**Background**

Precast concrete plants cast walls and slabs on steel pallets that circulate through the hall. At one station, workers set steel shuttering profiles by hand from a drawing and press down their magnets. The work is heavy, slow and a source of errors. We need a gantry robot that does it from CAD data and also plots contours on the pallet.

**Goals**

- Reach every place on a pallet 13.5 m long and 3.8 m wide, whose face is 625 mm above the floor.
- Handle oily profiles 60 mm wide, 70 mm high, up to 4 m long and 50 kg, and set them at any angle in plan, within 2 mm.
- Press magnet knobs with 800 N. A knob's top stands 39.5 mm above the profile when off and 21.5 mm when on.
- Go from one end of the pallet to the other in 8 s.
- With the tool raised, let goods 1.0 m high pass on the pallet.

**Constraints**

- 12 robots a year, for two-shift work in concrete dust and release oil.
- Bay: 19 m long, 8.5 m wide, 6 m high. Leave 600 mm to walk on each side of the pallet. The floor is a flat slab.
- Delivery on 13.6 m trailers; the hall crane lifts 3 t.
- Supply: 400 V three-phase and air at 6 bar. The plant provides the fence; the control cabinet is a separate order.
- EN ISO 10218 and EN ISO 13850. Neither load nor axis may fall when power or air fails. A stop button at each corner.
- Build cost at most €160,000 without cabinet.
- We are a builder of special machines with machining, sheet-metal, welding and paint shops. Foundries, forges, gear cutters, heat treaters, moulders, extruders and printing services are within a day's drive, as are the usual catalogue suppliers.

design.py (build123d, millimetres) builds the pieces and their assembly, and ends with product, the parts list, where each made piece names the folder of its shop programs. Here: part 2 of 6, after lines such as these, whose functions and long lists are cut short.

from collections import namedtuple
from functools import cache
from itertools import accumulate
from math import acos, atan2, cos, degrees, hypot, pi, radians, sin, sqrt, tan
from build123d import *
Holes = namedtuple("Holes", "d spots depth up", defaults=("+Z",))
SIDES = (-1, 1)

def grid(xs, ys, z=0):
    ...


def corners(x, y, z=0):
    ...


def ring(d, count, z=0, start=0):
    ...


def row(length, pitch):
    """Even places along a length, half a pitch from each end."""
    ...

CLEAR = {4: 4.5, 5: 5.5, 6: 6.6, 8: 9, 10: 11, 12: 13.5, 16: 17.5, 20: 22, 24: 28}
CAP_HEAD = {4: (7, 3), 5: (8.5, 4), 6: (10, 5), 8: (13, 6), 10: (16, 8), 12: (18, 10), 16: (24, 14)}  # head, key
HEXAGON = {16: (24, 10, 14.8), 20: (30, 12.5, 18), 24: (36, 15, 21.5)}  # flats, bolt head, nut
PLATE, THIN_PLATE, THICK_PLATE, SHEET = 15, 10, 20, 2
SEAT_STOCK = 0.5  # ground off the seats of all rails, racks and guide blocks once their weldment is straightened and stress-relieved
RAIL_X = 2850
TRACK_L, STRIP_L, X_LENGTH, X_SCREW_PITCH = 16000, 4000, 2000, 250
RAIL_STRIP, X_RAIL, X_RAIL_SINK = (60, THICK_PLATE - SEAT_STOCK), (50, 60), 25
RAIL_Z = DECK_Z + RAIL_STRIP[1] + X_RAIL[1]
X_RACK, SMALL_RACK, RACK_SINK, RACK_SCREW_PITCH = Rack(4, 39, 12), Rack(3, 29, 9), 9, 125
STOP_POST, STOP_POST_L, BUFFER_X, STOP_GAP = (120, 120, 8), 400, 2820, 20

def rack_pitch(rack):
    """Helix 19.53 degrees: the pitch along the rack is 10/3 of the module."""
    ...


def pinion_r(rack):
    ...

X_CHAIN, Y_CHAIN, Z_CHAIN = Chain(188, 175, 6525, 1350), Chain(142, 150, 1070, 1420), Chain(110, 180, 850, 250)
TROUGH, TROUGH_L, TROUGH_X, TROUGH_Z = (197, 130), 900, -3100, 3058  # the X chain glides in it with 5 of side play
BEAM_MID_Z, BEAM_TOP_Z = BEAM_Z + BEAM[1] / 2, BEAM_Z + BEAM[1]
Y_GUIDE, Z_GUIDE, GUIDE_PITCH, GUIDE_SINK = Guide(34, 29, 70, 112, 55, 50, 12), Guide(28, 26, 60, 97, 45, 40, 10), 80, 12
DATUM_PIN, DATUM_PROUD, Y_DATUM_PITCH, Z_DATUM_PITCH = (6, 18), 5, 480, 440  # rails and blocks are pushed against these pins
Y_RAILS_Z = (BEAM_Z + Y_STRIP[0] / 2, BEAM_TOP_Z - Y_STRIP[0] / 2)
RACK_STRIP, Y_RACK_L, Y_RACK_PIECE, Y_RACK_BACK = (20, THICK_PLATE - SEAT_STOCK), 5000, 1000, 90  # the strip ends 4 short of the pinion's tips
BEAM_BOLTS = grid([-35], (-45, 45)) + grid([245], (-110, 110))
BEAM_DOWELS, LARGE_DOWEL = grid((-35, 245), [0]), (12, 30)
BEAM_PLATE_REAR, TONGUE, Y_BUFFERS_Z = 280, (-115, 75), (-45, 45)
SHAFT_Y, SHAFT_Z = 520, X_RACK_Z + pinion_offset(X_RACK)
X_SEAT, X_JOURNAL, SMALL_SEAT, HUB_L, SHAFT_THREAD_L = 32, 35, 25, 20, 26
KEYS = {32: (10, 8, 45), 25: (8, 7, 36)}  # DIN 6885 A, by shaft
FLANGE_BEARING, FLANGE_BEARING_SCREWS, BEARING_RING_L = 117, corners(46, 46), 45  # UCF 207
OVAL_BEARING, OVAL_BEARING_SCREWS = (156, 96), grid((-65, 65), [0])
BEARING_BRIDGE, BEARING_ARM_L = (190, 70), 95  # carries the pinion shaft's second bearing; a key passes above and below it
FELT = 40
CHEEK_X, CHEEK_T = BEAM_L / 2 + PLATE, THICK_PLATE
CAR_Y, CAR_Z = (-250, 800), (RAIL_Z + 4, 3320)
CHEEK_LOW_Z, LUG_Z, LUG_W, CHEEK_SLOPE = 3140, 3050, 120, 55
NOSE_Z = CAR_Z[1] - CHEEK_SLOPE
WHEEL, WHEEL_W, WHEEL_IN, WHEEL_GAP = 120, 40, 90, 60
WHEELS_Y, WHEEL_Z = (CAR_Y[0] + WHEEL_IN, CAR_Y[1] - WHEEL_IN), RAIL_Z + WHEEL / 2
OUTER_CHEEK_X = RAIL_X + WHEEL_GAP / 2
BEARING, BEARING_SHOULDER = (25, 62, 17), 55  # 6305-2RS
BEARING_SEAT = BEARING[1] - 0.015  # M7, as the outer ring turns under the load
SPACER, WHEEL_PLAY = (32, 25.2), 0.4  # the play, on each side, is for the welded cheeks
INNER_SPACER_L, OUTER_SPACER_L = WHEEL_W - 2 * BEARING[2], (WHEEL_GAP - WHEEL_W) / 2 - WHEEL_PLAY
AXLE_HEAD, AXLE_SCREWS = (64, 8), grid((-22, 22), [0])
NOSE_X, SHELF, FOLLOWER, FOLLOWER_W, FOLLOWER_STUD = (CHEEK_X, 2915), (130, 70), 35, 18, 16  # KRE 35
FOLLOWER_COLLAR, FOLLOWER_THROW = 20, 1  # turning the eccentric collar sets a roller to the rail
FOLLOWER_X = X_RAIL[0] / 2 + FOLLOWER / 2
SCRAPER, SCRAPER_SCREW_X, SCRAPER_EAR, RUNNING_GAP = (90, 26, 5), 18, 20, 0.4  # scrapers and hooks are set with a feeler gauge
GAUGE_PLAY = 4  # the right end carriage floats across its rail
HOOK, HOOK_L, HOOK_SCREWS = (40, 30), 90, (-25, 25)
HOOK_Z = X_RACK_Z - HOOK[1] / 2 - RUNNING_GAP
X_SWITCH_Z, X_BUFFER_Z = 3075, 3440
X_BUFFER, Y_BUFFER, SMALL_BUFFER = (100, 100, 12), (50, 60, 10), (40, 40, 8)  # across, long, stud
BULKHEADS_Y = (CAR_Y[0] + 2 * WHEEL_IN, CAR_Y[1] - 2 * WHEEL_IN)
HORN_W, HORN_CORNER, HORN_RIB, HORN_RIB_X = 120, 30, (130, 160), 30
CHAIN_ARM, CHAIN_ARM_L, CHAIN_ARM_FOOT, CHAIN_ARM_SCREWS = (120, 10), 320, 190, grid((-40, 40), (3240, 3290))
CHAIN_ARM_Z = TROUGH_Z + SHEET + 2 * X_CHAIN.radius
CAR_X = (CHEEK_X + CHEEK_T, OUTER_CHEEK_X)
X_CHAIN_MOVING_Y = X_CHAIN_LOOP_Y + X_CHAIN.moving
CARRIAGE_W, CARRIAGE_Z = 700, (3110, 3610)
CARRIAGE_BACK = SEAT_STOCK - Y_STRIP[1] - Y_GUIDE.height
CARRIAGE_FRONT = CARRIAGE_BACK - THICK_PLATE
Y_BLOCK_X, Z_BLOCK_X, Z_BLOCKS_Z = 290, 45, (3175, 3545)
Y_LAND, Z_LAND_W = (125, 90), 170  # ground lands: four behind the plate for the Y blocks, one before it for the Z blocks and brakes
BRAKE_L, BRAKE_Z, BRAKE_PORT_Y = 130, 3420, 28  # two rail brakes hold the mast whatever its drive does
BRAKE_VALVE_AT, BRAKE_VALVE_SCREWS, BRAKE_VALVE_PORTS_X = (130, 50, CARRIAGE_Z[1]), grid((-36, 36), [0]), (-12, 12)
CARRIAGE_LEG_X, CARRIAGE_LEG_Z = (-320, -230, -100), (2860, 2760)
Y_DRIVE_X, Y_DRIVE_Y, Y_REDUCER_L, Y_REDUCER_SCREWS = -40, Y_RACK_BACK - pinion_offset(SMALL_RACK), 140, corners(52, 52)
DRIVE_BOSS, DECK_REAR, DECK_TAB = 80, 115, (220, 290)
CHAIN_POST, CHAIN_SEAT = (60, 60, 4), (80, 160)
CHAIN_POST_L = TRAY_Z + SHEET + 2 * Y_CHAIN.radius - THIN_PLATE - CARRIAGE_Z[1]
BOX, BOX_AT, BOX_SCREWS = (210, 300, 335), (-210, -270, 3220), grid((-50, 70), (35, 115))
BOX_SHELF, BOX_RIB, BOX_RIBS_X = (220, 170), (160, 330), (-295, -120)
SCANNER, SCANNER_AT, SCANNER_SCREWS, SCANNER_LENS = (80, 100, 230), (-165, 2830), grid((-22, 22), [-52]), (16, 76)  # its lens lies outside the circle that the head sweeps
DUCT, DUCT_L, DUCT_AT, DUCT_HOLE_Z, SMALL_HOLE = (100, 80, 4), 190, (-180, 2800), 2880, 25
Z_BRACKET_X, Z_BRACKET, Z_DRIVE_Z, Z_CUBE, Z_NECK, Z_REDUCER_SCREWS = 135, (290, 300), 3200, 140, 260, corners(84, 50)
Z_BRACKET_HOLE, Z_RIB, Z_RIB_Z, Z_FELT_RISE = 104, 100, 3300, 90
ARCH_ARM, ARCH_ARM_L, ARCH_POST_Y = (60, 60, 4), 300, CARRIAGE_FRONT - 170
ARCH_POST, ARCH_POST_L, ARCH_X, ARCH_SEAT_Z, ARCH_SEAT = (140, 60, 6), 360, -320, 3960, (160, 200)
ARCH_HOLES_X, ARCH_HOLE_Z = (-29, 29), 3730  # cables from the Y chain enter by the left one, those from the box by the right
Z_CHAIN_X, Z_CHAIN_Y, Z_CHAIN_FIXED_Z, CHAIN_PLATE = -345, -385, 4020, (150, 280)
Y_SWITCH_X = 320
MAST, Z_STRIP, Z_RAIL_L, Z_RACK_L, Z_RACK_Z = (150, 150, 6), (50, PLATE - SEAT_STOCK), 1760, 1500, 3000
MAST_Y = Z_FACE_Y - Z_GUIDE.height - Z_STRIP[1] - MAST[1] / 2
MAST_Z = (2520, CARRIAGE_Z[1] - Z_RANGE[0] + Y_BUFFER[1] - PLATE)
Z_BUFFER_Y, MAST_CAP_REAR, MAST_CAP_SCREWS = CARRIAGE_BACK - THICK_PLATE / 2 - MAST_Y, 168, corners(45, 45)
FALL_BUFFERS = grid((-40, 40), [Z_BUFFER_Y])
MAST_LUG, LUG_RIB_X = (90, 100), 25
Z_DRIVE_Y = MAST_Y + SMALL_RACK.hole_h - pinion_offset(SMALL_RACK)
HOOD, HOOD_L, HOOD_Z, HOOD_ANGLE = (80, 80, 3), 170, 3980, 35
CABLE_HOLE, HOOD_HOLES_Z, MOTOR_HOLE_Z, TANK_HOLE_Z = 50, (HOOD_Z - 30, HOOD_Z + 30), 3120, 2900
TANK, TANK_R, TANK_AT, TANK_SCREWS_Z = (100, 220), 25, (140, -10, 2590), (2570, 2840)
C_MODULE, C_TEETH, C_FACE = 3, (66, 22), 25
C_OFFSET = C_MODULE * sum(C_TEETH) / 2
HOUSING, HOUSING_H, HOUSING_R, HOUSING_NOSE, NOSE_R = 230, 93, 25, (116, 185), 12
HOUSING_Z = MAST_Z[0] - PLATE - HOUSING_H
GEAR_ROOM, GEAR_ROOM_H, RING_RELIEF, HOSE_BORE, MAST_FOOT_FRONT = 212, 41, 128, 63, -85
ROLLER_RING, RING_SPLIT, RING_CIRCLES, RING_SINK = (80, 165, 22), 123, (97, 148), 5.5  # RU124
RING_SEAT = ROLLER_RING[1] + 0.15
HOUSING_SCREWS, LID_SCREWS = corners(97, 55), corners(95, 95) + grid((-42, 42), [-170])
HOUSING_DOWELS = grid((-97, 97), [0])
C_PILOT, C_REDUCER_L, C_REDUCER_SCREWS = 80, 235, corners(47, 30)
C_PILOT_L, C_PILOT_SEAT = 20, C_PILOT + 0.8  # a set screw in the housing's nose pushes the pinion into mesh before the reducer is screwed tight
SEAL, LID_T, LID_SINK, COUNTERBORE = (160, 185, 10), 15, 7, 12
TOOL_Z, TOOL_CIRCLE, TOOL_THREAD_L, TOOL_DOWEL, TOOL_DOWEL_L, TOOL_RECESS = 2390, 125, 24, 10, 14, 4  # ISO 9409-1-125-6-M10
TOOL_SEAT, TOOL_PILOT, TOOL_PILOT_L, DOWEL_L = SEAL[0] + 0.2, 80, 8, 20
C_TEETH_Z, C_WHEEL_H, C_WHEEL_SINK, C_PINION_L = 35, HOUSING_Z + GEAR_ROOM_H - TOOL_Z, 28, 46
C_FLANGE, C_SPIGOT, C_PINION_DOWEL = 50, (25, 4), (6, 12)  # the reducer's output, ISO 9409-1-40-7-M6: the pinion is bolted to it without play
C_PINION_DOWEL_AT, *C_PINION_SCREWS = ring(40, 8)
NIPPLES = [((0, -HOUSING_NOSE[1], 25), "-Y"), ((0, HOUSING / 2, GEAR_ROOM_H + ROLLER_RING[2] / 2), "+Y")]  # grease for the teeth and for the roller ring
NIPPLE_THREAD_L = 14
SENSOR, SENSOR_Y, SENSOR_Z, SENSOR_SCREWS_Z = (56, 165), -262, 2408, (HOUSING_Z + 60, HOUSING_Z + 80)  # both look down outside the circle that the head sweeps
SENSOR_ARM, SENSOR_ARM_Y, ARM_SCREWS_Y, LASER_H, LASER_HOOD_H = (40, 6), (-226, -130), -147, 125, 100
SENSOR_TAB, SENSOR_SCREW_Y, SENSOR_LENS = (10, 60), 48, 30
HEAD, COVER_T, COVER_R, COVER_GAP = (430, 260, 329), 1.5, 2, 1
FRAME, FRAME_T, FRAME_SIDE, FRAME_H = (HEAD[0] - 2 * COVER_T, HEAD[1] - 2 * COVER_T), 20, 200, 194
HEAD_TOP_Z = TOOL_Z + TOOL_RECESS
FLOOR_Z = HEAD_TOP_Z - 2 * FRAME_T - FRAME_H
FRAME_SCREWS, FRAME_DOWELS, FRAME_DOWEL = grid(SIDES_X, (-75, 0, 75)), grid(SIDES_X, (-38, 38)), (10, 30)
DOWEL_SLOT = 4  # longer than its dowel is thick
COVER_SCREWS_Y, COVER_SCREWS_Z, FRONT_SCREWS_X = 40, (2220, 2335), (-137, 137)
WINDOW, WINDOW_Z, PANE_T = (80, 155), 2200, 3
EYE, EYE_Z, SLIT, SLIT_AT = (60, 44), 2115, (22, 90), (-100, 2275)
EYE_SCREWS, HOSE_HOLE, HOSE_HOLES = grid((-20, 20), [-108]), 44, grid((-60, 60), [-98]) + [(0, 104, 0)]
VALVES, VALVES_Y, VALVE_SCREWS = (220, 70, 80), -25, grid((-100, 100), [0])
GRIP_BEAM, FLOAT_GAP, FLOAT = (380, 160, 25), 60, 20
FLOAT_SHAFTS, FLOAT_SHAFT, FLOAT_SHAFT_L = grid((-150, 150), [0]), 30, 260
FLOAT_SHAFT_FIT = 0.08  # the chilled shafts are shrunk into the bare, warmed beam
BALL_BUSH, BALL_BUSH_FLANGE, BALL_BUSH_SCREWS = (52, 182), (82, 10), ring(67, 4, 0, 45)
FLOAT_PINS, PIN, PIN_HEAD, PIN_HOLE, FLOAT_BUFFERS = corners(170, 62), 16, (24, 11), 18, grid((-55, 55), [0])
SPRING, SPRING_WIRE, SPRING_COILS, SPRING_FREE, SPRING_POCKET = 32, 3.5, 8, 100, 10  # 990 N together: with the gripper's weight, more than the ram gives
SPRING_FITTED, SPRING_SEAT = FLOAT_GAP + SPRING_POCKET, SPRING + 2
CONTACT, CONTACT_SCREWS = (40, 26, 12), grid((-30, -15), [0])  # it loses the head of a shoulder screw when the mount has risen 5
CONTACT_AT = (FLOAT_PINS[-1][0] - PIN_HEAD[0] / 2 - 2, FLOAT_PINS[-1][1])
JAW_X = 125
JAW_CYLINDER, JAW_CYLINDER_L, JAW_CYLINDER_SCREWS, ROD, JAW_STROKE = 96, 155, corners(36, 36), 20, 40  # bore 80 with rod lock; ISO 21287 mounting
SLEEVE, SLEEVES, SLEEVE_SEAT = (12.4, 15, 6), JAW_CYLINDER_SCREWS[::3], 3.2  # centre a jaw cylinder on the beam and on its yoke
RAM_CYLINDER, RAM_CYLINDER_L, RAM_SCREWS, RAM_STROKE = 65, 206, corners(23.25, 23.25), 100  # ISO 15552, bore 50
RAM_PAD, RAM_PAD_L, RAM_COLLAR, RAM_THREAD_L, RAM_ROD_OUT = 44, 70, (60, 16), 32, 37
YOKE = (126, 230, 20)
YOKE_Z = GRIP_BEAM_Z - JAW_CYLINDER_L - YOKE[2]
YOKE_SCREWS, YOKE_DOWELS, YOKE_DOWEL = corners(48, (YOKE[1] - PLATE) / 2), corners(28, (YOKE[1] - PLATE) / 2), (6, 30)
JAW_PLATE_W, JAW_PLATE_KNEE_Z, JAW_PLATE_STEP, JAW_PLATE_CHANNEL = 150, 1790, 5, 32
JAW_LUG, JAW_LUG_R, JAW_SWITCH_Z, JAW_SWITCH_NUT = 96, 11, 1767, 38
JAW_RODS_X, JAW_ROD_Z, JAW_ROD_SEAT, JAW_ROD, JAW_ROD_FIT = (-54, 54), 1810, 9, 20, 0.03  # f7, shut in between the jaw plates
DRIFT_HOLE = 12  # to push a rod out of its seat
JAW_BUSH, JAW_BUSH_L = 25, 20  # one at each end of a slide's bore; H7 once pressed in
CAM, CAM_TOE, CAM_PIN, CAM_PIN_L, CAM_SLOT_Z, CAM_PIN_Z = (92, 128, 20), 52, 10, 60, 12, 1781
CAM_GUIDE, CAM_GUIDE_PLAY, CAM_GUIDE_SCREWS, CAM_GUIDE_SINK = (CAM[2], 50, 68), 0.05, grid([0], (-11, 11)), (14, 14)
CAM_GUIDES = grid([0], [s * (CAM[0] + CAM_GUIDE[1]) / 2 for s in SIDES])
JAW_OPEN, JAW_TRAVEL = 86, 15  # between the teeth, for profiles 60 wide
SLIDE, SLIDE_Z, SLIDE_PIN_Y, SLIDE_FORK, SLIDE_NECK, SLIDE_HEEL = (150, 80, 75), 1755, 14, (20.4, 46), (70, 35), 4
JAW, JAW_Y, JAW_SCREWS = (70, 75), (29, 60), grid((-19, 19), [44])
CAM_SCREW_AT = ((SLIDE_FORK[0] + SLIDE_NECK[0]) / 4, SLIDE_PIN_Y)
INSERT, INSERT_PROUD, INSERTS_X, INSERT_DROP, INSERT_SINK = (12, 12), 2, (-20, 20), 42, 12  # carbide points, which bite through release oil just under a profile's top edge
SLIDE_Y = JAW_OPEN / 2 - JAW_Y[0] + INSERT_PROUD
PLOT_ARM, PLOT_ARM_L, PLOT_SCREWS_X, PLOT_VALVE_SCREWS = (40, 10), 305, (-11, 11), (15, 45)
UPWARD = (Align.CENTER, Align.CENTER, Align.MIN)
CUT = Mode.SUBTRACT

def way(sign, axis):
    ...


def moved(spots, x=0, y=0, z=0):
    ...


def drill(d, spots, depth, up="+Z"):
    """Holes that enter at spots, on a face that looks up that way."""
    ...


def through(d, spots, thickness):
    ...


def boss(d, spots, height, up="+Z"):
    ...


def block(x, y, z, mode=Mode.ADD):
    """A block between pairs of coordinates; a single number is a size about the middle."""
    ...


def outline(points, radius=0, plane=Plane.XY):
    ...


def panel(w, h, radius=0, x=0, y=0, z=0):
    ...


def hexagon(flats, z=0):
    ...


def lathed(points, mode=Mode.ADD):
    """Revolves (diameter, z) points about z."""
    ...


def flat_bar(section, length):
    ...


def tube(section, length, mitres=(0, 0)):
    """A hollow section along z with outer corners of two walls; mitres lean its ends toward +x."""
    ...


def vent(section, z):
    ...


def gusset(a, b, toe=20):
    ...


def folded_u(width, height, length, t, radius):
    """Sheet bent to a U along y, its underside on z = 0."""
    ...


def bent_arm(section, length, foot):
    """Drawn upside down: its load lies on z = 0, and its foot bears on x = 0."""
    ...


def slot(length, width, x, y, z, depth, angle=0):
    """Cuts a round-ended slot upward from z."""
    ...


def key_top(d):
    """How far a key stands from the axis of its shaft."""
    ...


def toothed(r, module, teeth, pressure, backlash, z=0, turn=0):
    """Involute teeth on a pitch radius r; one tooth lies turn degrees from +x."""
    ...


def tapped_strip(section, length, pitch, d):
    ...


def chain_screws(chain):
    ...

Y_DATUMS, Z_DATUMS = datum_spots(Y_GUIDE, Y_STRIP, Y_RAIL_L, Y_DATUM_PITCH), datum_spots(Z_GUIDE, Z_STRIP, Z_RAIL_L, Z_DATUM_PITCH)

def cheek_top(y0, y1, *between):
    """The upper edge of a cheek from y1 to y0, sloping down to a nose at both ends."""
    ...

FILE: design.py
def make_inner_cheek():
    """Carries the bridge, the pinion shaft's bearing, and on two lugs the hooks."""
    with BuildPart() as cheek:
        (y0, y1), top, front = CAR_Y, CAR_Z[1], BULKHEADS_Y[0]
        lugs = [point for y in WHEELS_Y for point in ((y - LUG_W / 2 - 20, CHEEK_LOW_Z), (y - LUG_W / 2, LUG_Z), (y + LUG_W / 2, LUG_Z), (y + LUG_W / 2 + 20, CHEEK_LOW_Z))]
        crown = [(BEAM_PLATE_REAR + CHEEK_SLOPE, top), (BEAM_PLATE_REAR, BEAM_TOP_Z), (-PLATE, BEAM_TOP_Z), (front, BEAM_MID_Z + TONGUE[1]), (front, top)]
        extrude(outline([(y0, CHEEK_LOW_Z), *lugs, (y1, CHEEK_LOW_Z), *cheek_top(y0, y1, *crown)]), amount=CHEEK_T)
        through(16, moved(BEAM_BOLTS, y=BEAM_MID_Z), CHEEK_T)
        through(LARGE_DOWEL[0], moved(BEAM_DOWELS, y=BEAM_MID_Z), CHEEK_T)
        through(60, [(SHAFT_Y, SHAFT_Z, 0)], CHEEK_T)
        through(12, moved(FLANGE_BEARING_SCREWS, SHAFT_Y, SHAFT_Z), CHEEK_T)
        through(8, [(SHAFT_Y, SHAFT_Z + felt_offset(X_RACK), 0)], CHEEK_T)
        through(CLEAR[10], [(y + u, HOOK_Z, 0) for y in WHEELS_Y for u in HOOK_SCREWS], CHEEK_T)
        through(18, [(WHEELS_Y[1], X_SWITCH_Z, 0)], CHEEK_T)
    return cheek.part


def make_bearing_arm():
    with BuildPart() as arm:
        flat_bar((PLATE, BEARING_BRIDGE[1]), BEARING_ARM_L)
    return arm.part


def make_bearing_bridge():
    with BuildPart() as plate:
        extrude(panel(*BEARING_BRIDGE, 5), amount=PLATE)
        through(X_JOURNAL + 10, [(0, 0, 0)], PLATE)
        through(12, OVAL_BEARING_SCREWS, PLATE)
    return plate.part


def make_outer_cheek():
    with BuildPart() as cheek:
        extrude(outline([(y, CAR_Z[0]) for y in CAR_Y] + cheek_top(*CAR_Y)), amount=PLATE)
        through(110, [(SHAFT_Y, CAR_Z[0], 0)], PLATE)  # the pinion goes in here
        through(BEARING[0], grid(WHEELS_Y, [WHEEL_Z]), PLATE)
        through(8, [spot for y in WHEELS_Y for spot in moved(AXLE_SCREWS, y, WHEEL_Z)], PLATE)
        through(10, moved(CHAIN_ARM_SCREWS, X_CHAIN_MOVING_Y), PLATE)
    return cheek.part


def make_wheel_cheek():
    with BuildPart() as cheek:
        extrude(outline([(-WHEEL_IN, CAR_Z[0]), (WHEEL_IN, CAR_Z[0]), *cheek_top(-WHEEL_IN, WHEEL_IN)]), amount=PLATE)
        through(BEARING[0], [(0, WHEEL_Z, 0)], PLATE)
    return cheek.part


def make_carriage_roof():
    with BuildPart() as roof:
        block(CAR_X[1] - CAR_X[0], (BULKHEADS_Y[0] + PLATE, BULKHEADS_Y[1] - PLATE), (0, THIN_PLATE))
    return roof.part


def make_carriage_nose():
    """Closes an end carriage; x is measured from the rail."""
    with BuildPart() as nose:
        extrude(panel(NOSE_X[1] - NOSE_X[0], NOSE_Z - CAR_Z[0], 5, sum(NOSE_X) / 2 - RAIL_X), amount=PLATE)
    return nose.part


def make_buffer_bracket():
    """A bulkhead between the cheeks, which rises to a horn; its origin is the buffer's axis."""
    with BuildPart() as bracket:
        inner, half, low, roof = CAR_X[0] - BUFFER_X, HORN_W / 2, CAR_Z[0] - X_BUFFER_Z, CAR_Z[1] - X_BUFFER_Z
        flat = half - HORN_CORNER
        extrude(outline([(inner, low), (half, low), (half, flat), (flat, half), (-flat, half), (-half, flat), (-half, -half), (inner, roof)]), amount=PLATE)
        through(X_BUFFER[2], [(0, 0, 0)], PLATE)
    return bracket.part


def make_buffer_rib():
    with BuildPart() as rib:
        extrude(gusset(*HORN_RIB), amount=THIN_PLATE)
    return rib.part


def make_roller_shelf():
    with BuildPart() as shelf:
        extrude(panel(*SHELF, 5), amount=PLATE)
        through(FOLLOWER_COLLAR, grid((-FOLLOWER_X, FOLLOWER_X), [0]), PLATE)
        drill(6, [(s * SCRAPER_SCREW_X, SHELF[1] / 2, PLATE / 2) for s in SIDES], 16, "+Y")
    return shelf.part


def scraper_plate(flank_gap):
    """Pushes concrete off the top and the flanks of the rail; its origin is between its screws."""
    edge = RAIL_Z + RUNNING_GAP - CAR_Z[0] - PLATE / 2
    extrude(panel(SCRAPER[0], SCRAPER[1] + SCRAPER_EAR, 2, y=edge + (SCRAPER[1] - SCRAPER_EAR) / 2), amount=SCRAPER[2])
    block(X_RAIL[0] + 2 * flank_gap, (edge - SCRAPER_EAR, edge), (0, SCRAPER[2]), CUT)
    through(CLEAR[6], grid((-SCRAPER_SCREW_X, SCRAPER_SCREW_X), [0]), SCRAPER[2])


def make_left_scraper():
    with BuildPart() as scraper:
        scraper_plate(RUNNING_GAP)
    return scraper.part


def make_right_scraper():
    with BuildPart() as scraper:
        scraper_plate(GAUGE_PLAY)
    return scraper.part


def make_hook():
    """Reaches under the rack, so that the pinion cannot climb out of it."""
    with BuildPart() as hook:
        flat_bar(HOOK, HOOK_L)
        drill(10, [(HOOK[0] / 2, 0, HOOK_L / 2 + u) for u in HOOK_SCREWS], 24, "+X")
    return hook.part


def make_chain_arm():
    """Rises from the left outer cheek and tows the X chain."""
    with BuildPart() as arm:
        bent_arm(CHAIN_ARM, CHAIN_ARM_L, CHAIN_ARM_FOOT)
        drill(CLEAR[10], [(0, y, CHAIN_ARM_Z - z) for y, z, _ in CHAIN_ARM_SCREWS], CHAIN_ARM[1], "-X")
        through(6, moved(grid(chain_screws(X_CHAIN), [0]), -TROUGH_X - OUTER_CHEEK_X - PLATE), CHAIN_ARM[1])
    return arm.part


WHEEL_PROFILE = [(BEARING[1] + 1, 0), (WHEEL - 4, 0), (WHEEL, 2), (WHEEL, WHEEL_W - 2), (WHEEL - 4, WHEEL_W), (BEARING[1] + 1, WHEEL_W), (BEARING_SEAT, WHEEL_W - 0.5),
                 (BEARING_SEAT, WHEEL_W - BEARING[2]), (BEARING_SHOULDER, WHEEL_W - BEARING[2]), (BEARING_SHOULDER, BEARING[2]), (BEARING_SEAT, BEARING[2]), (BEARING_SEAT, 0.5)]
AXLE_L = WHEEL_GAP + 2 * PLATE
AXLE = BEARING[0] - 0.02
AXLE_PROFILE = [(0, 0), (AXLE_HEAD[0] - 2, 0), (AXLE_HEAD[0], 1), (AXLE_HEAD[0], AXLE_HEAD[1]), (AXLE, AXLE_HEAD[1]), (AXLE, AXLE_HEAD[1] + AXLE_L - 1), (AXLE - 2, AXLE_HEAD[1] + AXLE_L), (0, AXLE_HEAD[1] + AXLE_L)]


def make_wheel():
    with BuildPart() as wheel:
        lathed(WHEEL_PROFILE)
    return wheel.part


def make_axle():
    with BuildPart() as axle:
        lathed(AXLE_PROFILE)
        through(CLEAR[8], AXLE_SCREWS, AXLE_HEAD[1])
    return axle.part


def spacer_ring(length):
    lathed([(SPACER[1], 0), (SPACER[0], 0), (SPACER[0], length), (SPACER[1], length)])


def make_inner_spacer():
    with BuildPart() as spacer:
        spacer_ring(INNER_SPACER_L)
    return spacer.part


def make_outer_spacer():
    with BuildPart() as spacer:
        spacer_ring(OUTER_SPACER_L)
    return spacer.part


# ---------------------------------------------------------------- carriage

Y_BLOCK_SCREWS = [spot for x in (-Y_BLOCK_X, Y_BLOCK_X) for z in Y_RAILS_Z for spot in moved(corners(Y_GUIDE.holes / 2, Y_GUIDE.holes / 2), x, z)]
Z_BLOCK_SCREWS = [spot for x in (-Z_BLOCK_X, Z_BLOCK_X) for z in (*Z_BLOCKS_Z, BRAKE_Z) for spot in moved(corners(Z_GUIDE.holes / 2, Z_GUIDE.holes / 2), x, z)]
Y_BLOCK_DATUMS = grid((-Y_BLOCK_X, Y_BLOCK_X), [Y_RAILS_Z[0] - (Y_GUIDE.block_w + DATUM_PIN[0]) / 2])
Z_BLOCK_DATUMS = grid([-Z_BLOCK_X - (Z_GUIDE.block_w + DATUM_PIN[0]) / 2], Z_BLOCKS_Z)
Y_LANDS = [((s * (CARRIAGE_W / 2 - Y_LAND[0]), s * CARRIAGE_W / 2), (z - Y_LAND[1] / 2, z + Y_LAND[1] / 2)) for s in SIDES for z in Y_RAILS_Z]
Z_LAND = ((-Z_LAND_W / 2, Z_LAND_W / 2), CARRIAGE_Z)


def felt_offset(rack):
    return pinion_r(rack) + rack.module + FELT / 2 + 0.2


def make_carriage_plate(ground=True):
    """Drawn in x and z. Y blocks behind it, Z blocks before it; its leg carries the box and the scanner."""
    with BuildPart() as plate:
        half, (z0, z1), (left, toe, right), (knee, heel) = CARRIAGE_W / 2, CARRIAGE_Z, CARRIAGE_LEG_X, CARRIAGE_LEG_Z
        extrude(outline([(-half, z0), (left, z0), (left, knee), (toe, heel), (right, heel), (right, z0), (half, z0), (half, z1), (-half, z1)], 10), amount=THICK_PLATE)
        through(CLEAR[8], Y_BLOCK_SCREWS + Z_BLOCK_SCREWS + moved(SCANNER_SCREWS, *SCANNER_AT), THICK_PLATE)
        through(18, grid((0, Y_SWITCH_X), [BEAM_MID_Z]), THICK_PLATE)
        through(DATUM_PIN[0], Y_BLOCK_DATUMS + Z_BLOCK_DATUMS, THICK_PLATE)
        through(SMALL_HOLE, [(DUCT_AT[0], DUCT_HOLE_Z, 0)], THICK_PLATE)
        if ground:
            for land in Y_LANDS:
                block(*land, (0, SEAT_STOCK), CUT)
            block(*Z_LAND, (THICK_PLATE - SEAT_STOCK, THICK_PLATE), CUT)
    return plate.part


def channel(section, length):
    """Along z, with its back on y = 0."""
    w, h, wall = section
    extrude(outline([(-w / 2, 0), (w / 2, 0), (w / 2, h), (w / 2 - wall, h), (w / 2 - wall, wall), (wall - w / 2, wall), (wall - w / 2, h), (-w / 2, h)]), amount=length)


def make_scanner_duct():
    """Covers the scanner's cable on the front of the carriage's leg."""
    with BuildPart() as duct:
        channel(DUCT, DUCT_L)
    return duct.part


def make_deck():
    """Reaches back over the beam with the Y drive and the post that tows the Y chain."""
    with BuildPart() as deck:
        half, (tab_x, tab_y) = CARRIAGE_W / 2 - 10, DECK_TAB
        extrude(outline([(-half, CARRIAGE_BACK), (half, CARRIAGE_BACK), (half, tab_y), (tab_x, tab_y), (tab_x - 60, DECK_REAR), (-half, DECK_REAR)]), amount=PLATE)
        through(DRIVE_BOSS + 1, [(Y_DRIVE_X, Y_DRIVE_Y, 0)], PLATE)
        through(10, moved(Y_REDUCER_SCREWS, Y_DRIVE_X, Y_DRIVE_Y), PLATE)
        through(8, [(Y_DRIVE_X + felt_offset(SMALL_RACK), Y_DRIVE_Y, 0)], PLATE)
        through(30, [(60, -40, 0)], PLATE)
        through(5, moved(BRAKE_VALVE_SCREWS, *BRAKE_VALVE_AT[:2]), PLATE)
    return deck.part


def make_chain_post():
    with BuildPart() as post:
        tube(CHAIN_POST, CHAIN_POST_L)
        vent(CHAIN_POST, 30)
    return post.part


def make_chain_seat():
    with BuildPart() as seat:
        extrude(panel(*CHAIN_SEAT, 5), amount=THIN_PLATE)
        through(6, grid([0], chain_screws(Y_CHAIN)), THIN_PLATE)
    return seat.part


Z_FELT_Y = MAST_Y + SMALL_RACK.hole_h - SMALL_RACK.side - FELT / 2 - 0.2


def make_z_bracket():
    """Drawn about the Z pinion's axis; its bore leaves room to set the tooth clearance."""
    with BuildPart() as bracket:
        root, low = CARRIAGE_FRONT - Z_DRIVE_Y, CARRIAGE_Z[0] - Z_DRIVE_Z
        tip = root - Z_BRACKET[0]
        extrude(outline([(tip, low), (root, low), (root, low + Z_BRACKET[1]), (root - 80, low + Z_BRACKET[1]), (tip, -low)]), amount=PLATE)
        through(Z_BRACKET_HOLE, [(0, 0, 0)], PLATE)
        through(10, Z_REDUCER_SCREWS, PLATE)
        through(8, [(Z_FELT_Y - Z_DRIVE_Y, Z_FELT_RISE, 0)], PLATE)
    return bracket.part


def make_z_rib():
    with BuildPart() as rib:
        extrude(gusset(Z_RIB, Z_RIB), amount=THIN_PLATE)
    return rib.part


def make_box_shelf():
    """Its origin is under the middle of the box."""
    with BuildPart() as shelf:
        extrude(panel(*BOX_SHELF, 5, y=CARRIAGE_FRONT - BOX_AT[1] - BOX_SHELF[1] / 2), amount=THIN_PLATE)
        through(CLEAR[8], BOX_SCREWS, THIN_PLATE)
    return shelf.part


def make_box_rib():
    with BuildPart() as rib:
        extrude(gusset(*BOX_RIB), amount=THIN_PLATE)
    return rib.part


def make_arch_arm():
    with BuildPart() as arm:
        tube(ARCH_ARM, ARCH_ARM_L)
    return arm.part


def make_arch_post():
    """A channel, open to the front, in which the cables climb to the Z chain."""
    with BuildPart() as post:
        channel(ARCH_POST, ARCH_POST_L)
        drill(CABLE_HOLE, grid(ARCH_HOLES_X, [0], ARCH_HOLE_Z - ARCH_SEAT_Z + ARCH_POST_L), ARCH_POST[2], "-Y")
    return post.part


def make_arch_seat():
    """Its origin is under the Z chain's fixed end."""
    with BuildPart() as seat:
        extrude(panel(*ARCH_SEAT, 5, ARCH_X - Z_CHAIN_X, ARCH_POST_Y + 5 - ARCH_SEAT[1] / 2 - Z_CHAIN_Y), amount=THIN_PLATE)
        slot(100, 36, 0, 0, 0, THIN_PLATE, 90)
    return seat.part


def make_arch_plate():
    with BuildPart() as plate:
        low = ARCH_SEAT_Z + THIN_PLATE - Z_CHAIN_FIXED_Z
        extrude(panel(Z_CHAIN.width + 20, 100, 5, y=low + 50), amount=THIN_PLATE)
        through(6, grid(chain_screws(Z_CHAIN), [0]), THIN_PLATE)
    return plate.part


# ---------------------------------------------------------------- mast

def make_mast():
    with BuildPart() as mast:
        tube(MAST, MAST_Z[1] - MAST_Z[0])
        drill(CABLE_HOLE, [(0, -MAST[1] / 2, z - MAST_Z[0]) for z in (*HOOD_HOLES_Z, MOTOR_HOLE_Z)], MAST[2], "-Y")
        drill(CABLE_HOLE, [(MAST[0] / 2, 0, TANK_HOLE_Z - MAST_Z[0])], MAST[2], "+X")
        drill(6, [(MAST[0] / 2, TANK_AT[1], z - MAST_Z[0]) for z in TANK_SCREWS_Z], MAST[2], "+X")
    return mast.part


def make_z_strip():
    with BuildPart() as strip:
        tapped_strip(Z_STRIP, Z_RAIL_L, GUIDE_PITCH, 8)
        drill(DATUM_PIN[0], Z_DATUMS, Z_STRIP[1], "+Y")
    return strip.part


def make_z_rack_strip():
    with BuildPart() as strip:
        tapped_strip(RACK_STRIP, Z_RACK_L, RACK_SCREW_PITCH, 8)
    return strip.part


def make_mast_top():
    with BuildPart() as top:
        extrude(panel(*MAST[:2], 12), amount=PLATE)
        through(12, MAST_CAP_SCREWS, PLATE)
    return top.part


def make_mast_cap():
    """The lower end stop: its two buffers land on the carriage."""
    with BuildPart() as cap:
        extrude(panel(MAST[0], MAST[1] / 2 + MAST_CAP_REAR, 12, y=(MAST_CAP_REAR - MAST[1] / 2) / 2), amount=THICK_PLATE)
        through(CLEAR[12], MAST_CAP_SCREWS, THICK_PLATE)
        through(Y_BUFFER[2], FALL_BUFFERS, THICK_PLATE)
    return cap.part


def make_mast_lug():
    with BuildPart() as lug:
        extrude(panel(*MAST_LUG, 5, y=(MAST[1] + MAST_LUG[1]) / 2), amount=PLATE)
        through(SMALL_BUFFER[2], [(0, Z_BUFFER_Y, 0)], PLATE)
    return lug.part


def make_mast_foot():
    with BuildPart() as foot:
        extrude(panel(HOUSING, HOUSING / 2 - MAST_FOOT_FRONT, HOUSING_R, y=(HOUSING / 2 + MAST_FOOT_FRONT) / 2), amount=PLATE)
        through(HOSE_BORE, [(0, 0, 0)], PLATE)
        through(CLEAR[10], HOUSING_SCREWS, PLATE)
        through(LARGE_DOWEL[0], HOUSING_DOWELS, PLATE)
    return foot.part


def make_hood():
    """Leads the cables from the Z chain into the mast."""
    with BuildPart() as hood:
        tube(HOOD, HOOD_L, (HOOD_ANGLE - 90, 0))
    return hood.part


def make_chain_plate():
    """Holds the Z chain's moving end and backs its first links; its origin is between the screws."""
    with BuildPart() as plate:
        root = MAST_Y - MAST[1] / 2 - Z_CHAIN_Y
        extrude(panel(*CHAIN_PLATE, 5, root - CHAIN_PLATE[0] / 2, 60), amount=THIN_PLATE)
        through(6, grid(chain_screws(Z_CHAIN), [0]), THIN_PLATE)
    return plate.part


# ---------------------------------------------------------------- turning unit

INNER_RING_SCREWS, OUTER_RING_SCREWS = [ring(d, 10) for d in RING_CIRCLES]
TOOL_SCREWS, TOOL_DOWEL_AT = ring(TOOL_CIRCLE, 6, 0, 30), [(TOOL_CIRCLE / 2, 0, 0)]
RING_SEAT_Z = GEAR_ROOM_H + ROLLER_RING[2]


def housing_outline():
    half, nose, reach = HOUSING / 2, HOUSING_NOSE[0] / 2, HOUSING_NOSE[1]
    with BuildSketch(mode=Mode.PRIVATE) as shape:
        Polygon((-half, -half), (-nose, -half), (-nose, -reach), (nose, -reach), (nose, -half), (half, -half), (half, half), (-half, half), align=None)
        fillet([v for v in shape.vertices() if abs(v.X) < half], NOSE_R)
        fillet([v for v in shape.vertices() if abs(v.X) > half - 1], HOUSING_R)
    return shape.sketch


def make_gear_housing():
    with BuildPart() as housing:
        extrude(housing_outline(), amount=HOUSING_H)
        for d, depth in ((GEAR_ROOM, GEAR_ROOM_H), (RING_SEAT, RING_SEAT_Z), (RING_RELIEF, RING_SEAT_Z + 2), (HOSE_BORE, HOUSING_H)):
            through(d, [(0, 0, 0)], depth)
        through(C_PILOT_SEAT, [(0, -C_OFFSET, 0)], HOUSING_H)
        drill(6, [(0, -HOUSING_NOSE[1], HOUSING_H - C_PILOT_L / 2)], HOUSING_NOSE[1] - C_OFFSET, "-Y")
        drill(5, moved(OUTER_RING_SCREWS, z=RING_SEAT_Z), 18, "-Z")
        drill(6, LID_SCREWS, 18, "-Z")
        drill(10, moved(HOUSING_SCREWS, z=HOUSING_H), 26)
        drill(8, moved(C_REDUCER_SCREWS, 0, -C_OFFSET, HOUSING_H), 21)
        drill(LARGE_DOWEL[0], moved(HOUSING_DOWELS, z=HOUSING_H), LARGE_DOWEL[1] / 2 + 1)
        for s in SIDES:
            drill(5, [(s * HOUSING_NOSE[0] / 2, ARM_SCREWS_Y, z - HOUSING_Z) for z in SENSOR_SCREWS_Z], 13, way(s, "X"))
        for spot, up in NIPPLES:
            drill(6, [spot], NIPPLE_THREAD_L, up)
            drill(4, [spot], 34, up)
    return housing.part


def make_gear_lid():
    with BuildPart() as lid:
        extrude(housing_outline(), amount=LID_T)
        through(SEAL[0] + 4, [(0, 0, 0)], LID_T)
        drill(SEAL[1], [(0, 0, LID_T)], SEAL[2])
        through(CLEAR[6], LID_SCREWS, LID_T)
        through(COUNTERBORE, LID_SCREWS, LID_SINK)
    return lid.part


C_WHEEL_TIP, C_PINION_TIP = [C_MODULE * (teeth + 2) for teeth in C_TEETH]
C_WHEEL_OUTSIDE = [(SEAL[0] - 2, 0), (SEAL[0], 2), (SEAL[0], C_TEETH_Z), (C_WHEEL_TIP, C_TEETH_Z), (C_WHEEL_TIP, C_TEETH_Z + C_FACE), (RING_SPLIT - 9, C_TEETH_Z + C_FACE),
                   (RING_SPLIT - 9, C_WHEEL_H), (ROLLER_RING[0] - 0.02, C_WHEEL_H), (ROLLER_RING[0] - 0.02, C_WHEEL_H + 5), (ROLLER_RING[0] - 2, C_WHEEL_H + 6)]
C_WHEEL_BORE = [(TOOL_PILOT + 1, 0), (TOOL_PILOT, 0.5), (TOOL_PILOT, TOOL_PILOT_L), (HOSE_BORE, TOOL_PILOT_L), (HOSE_BORE, C_WHEEL_H + 5), (HOSE_BORE + 2, C_WHEEL_H + 6)]
C_PINION_PROFILE = [(0, 0), (C_PINION_TIP, 0), (C_PINION_TIP, C_FACE + 2), (C_FLANGE + 4, C_FACE + 2), (C_FLANGE + 4, C_PINION_L), (C_SPIGOT[0] - 0.02, C_PINION_L),
                    (C_SPIGOT[0] - 0.02, C_PINION_L + C_SPIGOT[1] - 0.5), (C_SPIGOT[0] - 1, C_PINION_L + C_SPIGOT[1]), (0, C_PINION_L + C_SPIGOT[1])]
C_BACKLASH = 0.015  # off each gear: one arc minute at the head


def cut_teeth(teeth, z0, z1):
    """Takes the gaps out of a blank; a tooth lies on +x."""
    r = C_MODULE * teeth / 2
    with BuildSketch(Plane.XY.offset(z0), mode=Mode.PRIVATE) as gaps:
        Circle(r + 2 * C_MODULE)
        add(toothed(r, C_MODULE, teeth, radians(20), C_BACKLASH), mode=CUT)
    extrude(gaps.sketch, amount=z1 - z0, mode=CUT)

def make_c_wheel():
    """Gear, seal track and tool flange in one; the flange is ISO 9409-1-125-6-M10."""
    with BuildPart() as wheel:
        lathed(C_WHEEL_OUTSIDE + C_WHEEL_BORE[::-1])
        cut_teeth(C_TEETH[0], C_TEETH_Z, C_TEETH_Z + C_FACE)
        through(CLEAR[5], INNER_RING_SCREWS, C_WHEEL_H)
        through(COUNTERBORE, INNER_RING_SCREWS, C_WHEEL_SINK)
        through(10, TOOL_SCREWS, TOOL_THREAD_L)
        through(TOOL_DOWEL, TOOL_DOWEL_AT, TOOL_DOWEL_L)
    return wheel.part


def make_c_pinion():
    with BuildPart() as pinion:
        lathed(C_PINION_PROFILE)
        cut_teeth(C_TEETH[1], 0, C_FACE + 2)
        through(CLEAR[6], C_PINION_SCREWS, C_PINION_L)
        drill(C_PINION_DOWEL[0], moved([C_PINION_DOWEL_AT], z=C_PINION_L), C_PINION_DOWEL[1] / 2 + 1)
    return pinion.part


def make_sensor_arm():
    """Drawn in y and z; it reaches forward from the housing's nose."""
    with BuildPart() as arm:
        extrude(panel(SENSOR_ARM_Y[1] - SENSOR_ARM_Y[0], SENSOR_ARM[0], 5, sum(SENSOR_ARM_Y) / 2, sum(SENSOR_SCREWS_Z) / 2), amount=SENSOR_ARM[1])
        through(CLEAR[5], grid([ARM_SCREWS_Y], SENSOR_SCREWS_Z), SENSOR_ARM[1])
        through(5, grid([SENSOR_Y + SENSOR_SCREW_Y], SENSOR_SCREWS_Z), SENSOR_ARM[1])
    return arm.part


# ---------------------------------------------------------------- head

def dowel_seats(d, holes, slots, t, angle=0):
    """A hole and a slot for each pair of dowels."""
    through(d, holes, t)
    for x, y, _ in slots:
        slot(d + DOWEL_SLOT, d, x, y, 0, t, angle)


def make_head_top():
    with BuildPart() as top:
        extrude(panel(*FRAME, 6), amount=FRAME_T)
        drill(TOOL_SEAT, [(0, 0, FRAME_T)], TOOL_RECESS)
        through(HOSE_BORE, [(0, 0, 0)], FRAME_T)
        through(CLEAR[10], TOOL_SCREWS, FRAME_T)
        drill(TOOL_DOWEL, moved(TOOL_DOWEL_AT, z=FRAME_T - TOOL_RECESS), DOWEL_L / 2 + 1)
        through(CLEAR[8], FRAME_SCREWS, FRAME_T)
        dowel_seats(FRAME_DOWEL[0], FRAME_DOWELS[::2], FRAME_DOWELS[1::2], FRAME_T, 90)
    return top.part


def make_head_side():
    with BuildPart() as side:
        flat_bar((FRAME_T, FRAME_SIDE), FRAME_H)
        for d, spots, depth in ((8, FRAME_SCREWS, 22), (FRAME_DOWEL[0], FRAME_DOWELS, FRAME_DOWEL[1] / 2 + 1)):
            ys = sorted({y for _, y, _ in spots})
            drill(d, grid([0], ys, FRAME_H), depth)
            drill(d, grid([0], ys), depth, "-Z")
        drill(6, [(FRAME_T / 2, s * COVER_SCREWS_Y, z - FLOOR_Z - FRAME_T) for s in SIDES for z in COVER_SCREWS_Z], FRAME_T, "+X")
    return side.part


def make_head_floor():
    """Holds the ball bushings of the sprung gripper beam and carries the valves."""
    with BuildPart() as floor:
        extrude(panel(*FRAME, 6), amount=FRAME_T)
        through(BALL_BUSH[0], FLOAT_SHAFTS, FRAME_T)
        through(6, [spot for x, _, _ in FLOAT_SHAFTS for spot in moved(BALL_BUSH_SCREWS, x)], FRAME_T)
        through(PIN_HOLE, FLOAT_PINS, FRAME_T)
        through(SPRING_SEAT, FLOAT_PINS, SPRING_POCKET)
        through(HOSE_HOLE, HOSE_HOLES[:2], FRAME_T)
        through(SMALL_HOLE, HOSE_HOLES[2:], FRAME_T)
        through(CLEAR[8], FRAME_SCREWS, FRAME_T)
        dowel_seats(FRAME_DOWEL[0], FRAME_DOWELS[::2], FRAME_DOWELS[1::2], FRAME_T, 90)
        through(SMALL_BUFFER[2], FLOAT_BUFFERS, FRAME_T)
        through(6, moved(VALVE_SCREWS, y=VALVES_Y), FRAME_T)
        through(CLEAR[5], EYE_SCREWS, FRAME_T)
        drill(4, moved(CONTACT_SCREWS, *CONTACT_AT, FRAME_T), 12)
        drill(6, grid(FRONT_SCREWS_X, [-FRAME[1] / 2], FRAME_T / 2), 14, "-Y")
    return floor.part


COVER_DEPTH = (HEAD[1] - COVER_GAP) / 2


def head_cover():
    """Half of the head's box, lying on its face; y runs down from its top edge."""
    folded_u(HEAD[0], COVER_DEPTH, HEAD[2], COVER_T, COVER_R)
    for s in SIDES:
        drill(CLEAR[6], [(s * HEAD[0] / 2, HEAD_TOP_Z - z, HEAD[1] / 2 - COVER_SCREWS_Y) for z in COVER_SCREWS_Z], COVER_T, way(s, "X"))


def window_outline(margin=0):
    """Round at the top, square at its sill."""
    w, h = WINDOW
    with BuildSketch(mode=Mode.PRIVATE) as arch:
        with Locations((0, -h + w / 2)):
            Circle(w / 2 + margin)
            Rectangle(w + 2 * margin, h - w / 2 + margin, align=(Align.CENTER, Align.MIN))
    return arch.sketch


def make_front_cover():
    with BuildPart() as cover:
        head_cover()
        extrude(Pos(0, HEAD_TOP_Z - WINDOW_Z) * window_outline(), amount=COVER_T, mode=CUT)
        extrude(panel(*EYE, 4, y=HEAD_TOP_Z - EYE_Z), amount=COVER_T, mode=CUT)
        slot(SLIT[1], SLIT[0], SLIT_AT[0], HEAD_TOP_Z - SLIT_AT[1], 0, COVER_T, 90)
        through(CLEAR[6], grid(FRONT_SCREWS_X, [HEAD_TOP_Z - FLOOR_Z - FRAME_T / 2]), COVER_T)
    return cover.part


def make_rear_cover():
    with BuildPart() as cover:
        head_cover()
    return cover.part


def make_pane():
    """Shows the valves' lamps; bonded behind the window."""
    with BuildPart() as pane:
        extrude(window_outline(12), amount=PANE_T)
    return pane.part


def make_gripper_beam():
    with BuildPart() as beam:
        length, width, t = GRIP_BEAM
        extrude(panel(length, width, 5), amount=t)
        through(FLOAT_SHAFT - FLOAT_SHAFT_FIT, FLOAT_SHAFTS, t)
        through(12, FLOAT_PINS, t)
        for s in SIDES:
            through(CLEAR[10], moved(JAW_CYLINDER_SCREWS, s * JAW_X), t)
            through(SLEEVE[1], moved(SLEEVES, s * JAW_X), SLEEVE_SEAT)
        through(CLEAR[8], RAM_SCREWS, t)
        drill(6, grid(PLOT_SCREWS_X, [width / 2], t / 2), 18, "+Y")
    return beam.part


def make_float_spring():
    with BuildPart() as spring:
        Cylinder(SPRING / 2, SPRING_FITTED, align=UPWARD)
        through(SPRING - 2 * SPRING_WIRE, [(0, 0, 0)], SPRING_FITTED)
    return spring.part


def make_yoke():
    """Joins a jaw cylinder to its two jaw plates."""
    with BuildPart() as yoke:
        width, length, t = YOKE
        extrude(panel(width, length, 2), amount=t)
        through(ROD + 4, [(0, 0, 0)], t)
        through(CLEAR[10], JAW_CYLINDER_SCREWS, t)
        drill(SLEEVE[1], moved(SLEEVES, z=t), SLEEVE_SEAT)
        through(CLEAR[8], YOKE_SCREWS, t)
        through(8, [screw for guide in CAM_GUIDES for screw in moved(CAM_GUIDE_SCREWS, *guide)], t)
        dowel_seats(YOKE_DOWEL[0], YOKE_DOWELS[:2], YOKE_DOWELS[2:], t)
    return yoke.part


JAW_PLATE_TOP = YOKE_Z - JAW_ROD_Z
JAW_PLATE_KNEE, JAW_LUG_AT = JAW_PLATE_KNEE_Z - JAW_ROD_Z, JAW_SWITCH_Z - JAW_ROD_Z


def make_jaw_plate():
    """A shouldered block that holds the guide rods, and under it a round lug for the switch that reports open jaws; its origin is between the rods, on its outer face."""
    with BuildPart() as plate:
        top, knee, half, neck = JAW_PLATE_TOP, JAW_PLATE_KNEE, JAW_PLATE_W / 2, YOKE[0] / 2
        shoulder = top - 2 * (half - neck)
        with BuildSketch() as face:
            Polygon((-half, knee), (half, knee), (half, shoulder), (neck, top), (-neck, top), (-half, shoulder), align=None)
            with Locations((0, JAW_LUG_AT)):
                Circle(JAW_LUG / 2)
                Rectangle(JAW_LUG, knee - JAW_LUG_AT, align=(Align.CENTER, Align.MIN))
            fillet([v for v in face.vertices() if abs(v.Y - knee) < 1 and abs(v.X) < neck], JAW_LUG_R)
        extrude(amount=PLATE)
        block(JAW_PLATE_W, (JAW_LUG_AT - JAW_LUG / 2, knee), (0, JAW_PLATE_STEP), CUT)
        block(JAW_PLATE_CHANNEL, (knee, top), (0, JAW_PLATE_STEP), CUT)
        drill(JAW_ROD, grid(JAW_RODS_X, [0], PLATE), JAW_ROD_SEAT)
        through(DRIFT_HOLE, grid(JAW_RODS_X, [0]), PLATE)
        through(18, [(0, JAW_LUG_AT, 0)], PLATE)
        for d, spots, depth in ((8, YOKE_SCREWS, 22), (YOKE_DOWEL[0], YOKE_DOWELS, YOKE_DOWEL[1] / 2 + 1)):
            drill(d, [(x, top, PLATE / 2) for x, _, _ in spots[::2]], depth, "+Y")
    return plate.part


CAM_SLOT_ANGLE, CAM_HOLE = degrees(atan2(JAW_STROKE, JAW_TRAVEL)), Holes(12, [(0, CAM[1], CAM[2] / 2)], 26, "+Y")


def make_cam_plate():
    """Drawn up, its two slots pull the slides together; its toe is narrow, to pass between the jaws."""
    with BuildPart() as cam:
        half, knee = CAM[0] / 2, CAM_SLOT_Z + JAW_STROKE
        extrude(outline([(-CAM_TOE / 2, 0), (CAM_TOE / 2, 0), (half, knee), (half, CAM[1]), (-half, CAM[1]), (-half, knee)], 6), amount=CAM[2])
        for s in SIDES:
            x = SLIDE_Y + SLIDE_PIN_Y - JAW_TRAVEL / 2
            slot(hypot(JAW_STROKE, JAW_TRAVEL) + CAM_PIN + 2, CAM_PIN + 0.25, s * x, CAM_SLOT_Z + JAW_STROKE / 2, 0, CAM[2], s * CAM_SLOT_ANGLE)
        drill(*CAM_HOLE)
    return cam.part


def make_cam_guide():
    """A gib under the yoke; an edge of the cam plate runs on its narrow face."""
    with BuildPart() as guide:
        (t, length, h), (sink, depth) = CAM_GUIDE, CAM_GUIDE_SINK
        extrude(panel(t, length - CAM_GUIDE_PLAY, 1), amount=h)
        through(CLEAR[8], CAM_GUIDE_SCREWS, h)
        through(sink, CAM_GUIDE_SCREWS, depth)
    return guide.part


def make_jaw_slide():
    """Its inner face is y = 0; the cam plate runs in its fork, on a pin that a set screw locks. The jaw bears against its heel."""
    with BuildPart() as slide:
        (w, length, h), (fork, reach) = SLIDE, SLIDE_FORK
        block(w, (0, length), (SLIDE_NECK[1], h))
        block(SLIDE_NECK[0], (0, length), (0, h))
        block(SLIDE_NECK[0], (JAW_Y[1], length), (-SLIDE_HEEL, 0))
        slot(2 * reach + fork, fork, 0, 0, 0, h, 90)
        drill(JAW_BUSH, [(x, length, JAW_ROD_Z - SLIDE_Z) for x in JAW_RODS_X], length, "+Y")
        drill(CAM_PIN, [(SLIDE_NECK[0] / 2, SLIDE_PIN_Y, CAM_PIN_Z - SLIDE_Z)], SLIDE_NECK[0], "+X")
        through(5, [(*CAM_SCREW_AT, 0)], CAM_PIN_Z - SLIDE_Z)
        through(CLEAR[8], JAW_SCREWS, h)
    return slide.part


def make_jaw():
    """Drawn in y and z, with a lead-in at its tip and two pockets for the toothed inserts."""
    with BuildPart() as jaw:
        (face, back), (w, h) = JAW_Y, JAW
        extrude(outline([(face, 0), (face, 10 - h), (face + 4, -h), (back - 12, -h), (back, 20 - h), (back, 0)]), amount=w)
        axes = [(face, -INSERT_DROP, w / 2 + x) for x in INSERTS_X]
        drill(CLEAR[5], axes, back - face, "-X")
        drill(INSERT[0], axes, INSERT[1] - INSERT_PROUD, "-X")
        drill(COUNTERBORE, moved(axes, back - face), INSERT_SINK, "+X")
        drill(8, [(y, 0, w / 2 + x) for x, y, _ in JAW_SCREWS], 20, "+Y")
    return jaw.part


RAM_COLLAR_Z = RAM_PAD_L - RAM_COLLAR[1]
RAM_PAD_PROFILE = [(0, 0), (RAM_PAD - 8, 0), (RAM_PAD, 4), (RAM_PAD, RAM_COLLAR_Z - 4), (RAM_COLLAR[0], RAM_COLLAR_Z), (RAM_COLLAR[0], RAM_PAD_L - 1), (RAM_COLLAR[0] - 2, RAM_PAD_L), (0, RAM_PAD_L)]


def make_ram_pad():
    """Presses the knob that switches a profile's magnet on."""
    with BuildPart() as pad:
        lathed(RAM_PAD_PROFILE)
        drill(16, [(0, 0, RAM_PAD_L)], RAM_THREAD_L + 6)
    return pad.part


def make_plot_arm():
    with BuildPart() as arm:
        flat_bar(PLOT_ARM, PLOT_ARM_L)
        drill(CLEAR[6], [(x, PLOT_ARM[1] / 2, PLOT_ARM_L - GRIP_BEAM[2] / 2) for x in PLOT_SCREWS_X], PLOT_ARM[1], "+Y")
        drill(CLEAR[5], [(0, PLOT_ARM[1] / 2, z) for z in PLOT_VALVE_SCREWS], PLOT_ARM[1], "+Y")
    return arm.part


# ---------------------------------------------------------------- bought: fasteners, bearings, guides, racks

@cache
def make_cap_screw(d, length):
    head, key = CAP_HEAD[d]
    with BuildPart() as screw:
        lathed([(0, -length), (d, -length), (d, 0), (head, 0), (head, d), (0, d)])
        extrude(hexagon(key, d), amount=-0.55 * d, mode=CUT)
    return screw.part


@cache
def make_button_screw(length):
    with BuildPart() as screw:
        lathed([(0, -length), (6, -length), (6, 0), (10.5, 0), (10.5, 0.5), (8.6, 2.1), (5, 3.3), (0, 3.3)])
        extrude(hexagon(4, 3.3), amount=-2, mode=CUT)
    return screw.part


@cache
def make_bolt(d, length):
    with BuildPart() as bolt:
        extrude(hexagon(HEXAGON[d][0]), amount=HEXAGON[d][1])
        boss(d, [(0, 0, 0)], length, "-Z")
    return bolt.part


@cache
def make_nut(d, thin=False):
    h = d / 2 if thin else HEXAGON[d][2]
    with BuildPart() as nut:
        extrude(hexagon(HEXAGON[d][0]), amount=h)
        through(d, [(0, 0, 0)], h)
    return nut.part


def make_sleeve(bore, across, length):
    with BuildPart() as sleeve:
        lathed([(bore, 0), (across, 0), (across, length), (bore, length)])
    return sleeve.part


def make_lock_nut():
    with BuildPart() as nut:
        extrude(hexagon(10), amount=5.2)
        lathed([(6, 5.2), (9.4, 5.2), (8, 7), (6, 7)])
        through(6, [(0, 0, 0)], 7)
    return nut.part


def make_rod(d, length):
    with BuildPart() as rod:
        boss(d, [(0, 0, 0)], length, "-Z")
    return rod.part


def make_stud(d, length):
    """Clinched flush into a sheet whose far face is z = 0."""
    with BuildPart() as pin:
        lathed([(0, 0), (d, 0), (d, length - 0.6), (d - 1.2, length), (0, length)])
    return pin.part


def make_set_screw(d, length):
    with BuildPart() as screw:
        lathed([(0, -length), (d - 1.2, -length), (d, 0.6 - length), (d, 0), (0, 0)])
        extrude(hexagon(d / 2), amount=-length / 2, mode=CUT)
    return screw.part


def make_pin(d, length):
    with BuildPart() as pin:
        lathed([(0, 0), (d - 2, 0), (d, 1), (d, length - 1), (d - 2, length), (0, length)])
    return pin.part


def make_diamond_pin(d, length):
    """Its upper half is pressed in; its lower half is relieved toward x, and bears only along y."""
    with BuildPart() as pin:
        head, shank = d - 0.01, d + 0.02  # g6, p6
        lathed([(0, 0), (d - 2, 0), (head, 1), (head, length / 2), (shank, length / 2), (shank, length - 1), (d - 2, length), (0, length)])
        for s in SIDES:
            extrude(outline([(s * 0.3 * d, 0), (s * 0.12 * d, 0.6 * d), (s * d, 0.6 * d), (s * d, -0.6 * d), (s * 0.12 * d, -0.6 * d)]), amount=length / 2, mode=CUT)
    return pin.part


def make_shoulder_screw():
    length = FLOAT_GAP + FRAME_T
    with BuildPart() as screw:
        head, top = PIN_HEAD[0], length + PIN_HEAD[1]
        lathed([(0, -18), (12, -18), (12, 0), (PIN, 0), (PIN, length), (head, length), (head, top), (0, top)])
        extrude(hexagon(8, top), amount=-6, mode=CUT)
    return screw.part


def make_ball_bush():
    """Its flange lies under z = 0; the balls are not drawn."""
    with BuildPart() as bush:
        (d, length), (flange, t), bore = BALL_BUSH, BALL_BUSH_FLANGE, FLOAT_SHAFT + 0.04
        lathed([(bore, -t), (flange, -t), (flange, 0), (d - 0.02, 0), (d - 0.02, length - t - 1), (d - 2, length - t), (bore, length - t)])
        drill(CLEAR[6], BALL_BUSH_SCREWS, t)
        drill(11, moved(BALL_BUSH_SCREWS, z=-t), 6, "-Z")
    return bush.part


INSERT_HOLE = Holes(5, [(0, 0, 0)], 9, "-Z")


def make_jaw_insert():
    """Stands on its back, with four points."""
    with BuildPart() as insert:
        d, length = INSERT
        lathed([(0, 0), (d - 1, 0), (d - 0.04, 0.5), (d - 0.04, length - 1.5), (0, length - 1.5)])
        with Locations(*corners(2.6, 2.6, length - 1.5)):
            Cone(1.6, 0.1, 1.5, align=UPWARD)
        drill(*INSERT_HOLE)
    return insert.part


def make_key(shaft):
    w, h, length = KEYS[shaft]
    with BuildPart() as key:
        with BuildSketch(Plane((0, key_top(shaft) - h, 0), x_dir=(0, 0, 1), z_dir=(0, 1, 0))):
            SlotOverall(length, w)
        extrude(amount=h)
    return key.part


def make_buffer(size):
    across, length, thread = size
    with BuildPart() as buffer:
        lathed([(0, -12), (thread, -12), (thread, 0), (across, 0), (across, 0.8 * length), (0.75 * across, length), (0, length)])
    return buffer.part


def make_x_rail():
    with BuildPart() as rail:
        w, h = X_RAIL[0] / 2, X_RAIL[1]
        extrude(outline([(-w, 0), (w, 0), (w, h - 1), (w - 1, h), (1 - w, h), (-w, h - 1)]), amount=X_LENGTH)
        spots = [(0, h, z) for z in row(X_LENGTH, X_SCREW_PITCH)]
        drill(CLEAR[12], spots, h, "+Y")
        drill(20, spots, X_RAIL_SINK, "+Y")
    return rail.part


def rail_outline(guide, play=0):
    w, h = guide.rail_w / 2 + play, guide.rail_h
    side = [(w, 0), (w, 0.3 * h + play), (w - 4, 0.42 * h + play), (w - 4, 0.6 * h - play), (w, 0.72 * h - play), (w, h + play)]
    return outline(side + [(-x, y) for x, y in side[::-1]])


def make_guide_rail(guide, length):
    with BuildPart() as rail:
        extrude(rail_outline(guide), amount=length)
        spots = [(0, guide.rail_h, z) for z in row(length, GUIDE_PITCH)]
        drill(CLEAR[8], spots, guide.rail_h, "+Y")
        drill(14, spots, GUIDE_SINK, "+Y")
    return rail.part


def block_holes(guide):
    return Holes(8, [(x, guide.height, z) for x, z, _ in corners(guide.holes / 2, guide.holes / 2)], guide.thread, "+Y")


def make_guide_block(guide, wiper=0):
    """Steel body, two end caps and, with wiper, a lubricating wiper at its outer end."""
    with BuildPart() as runner:
        block(guide.block_w, (7, guide.height), guide.block_l - 30)
        block(guide.block_w - 2, (7, guide.height - 1), guide.block_l)
        if wiper:
            block(guide.block_w - 6, (7, guide.height - 4), (0, guide.block_l / 2 + wiper))
            boss(8, [(0, guide.height - 14, guide.block_l / 2 + wiper)], 8)
        extrude(rail_outline(guide, 0.04), amount=guide.block_l, both=True, mode=CUT)
        drill(*block_holes(guide))
    return runner.part


def make_rail_brake():
    """Has the section and the holes of a Z block; its springs press two shoes on the rail until air comes to the port on its +x side."""
    with BuildPart() as brake:
        block(Z_GUIDE.block_w, (7, Z_GUIDE.height), BRAKE_L)
        chamfer(brake.edges().filter_by(Axis.Y), 4)
        boss(12, [(Z_GUIDE.block_w / 2, BRAKE_PORT_Y, 0)], 12, "+X")
        extrude(rail_outline(Z_GUIDE, 0.2), amount=BRAKE_L, both=True, mode=CUT)
        drill(*block_holes(Z_GUIDE))
    return brake.part


def helix(rack):
    return acos(pi * rack.module / rack_pitch(rack))
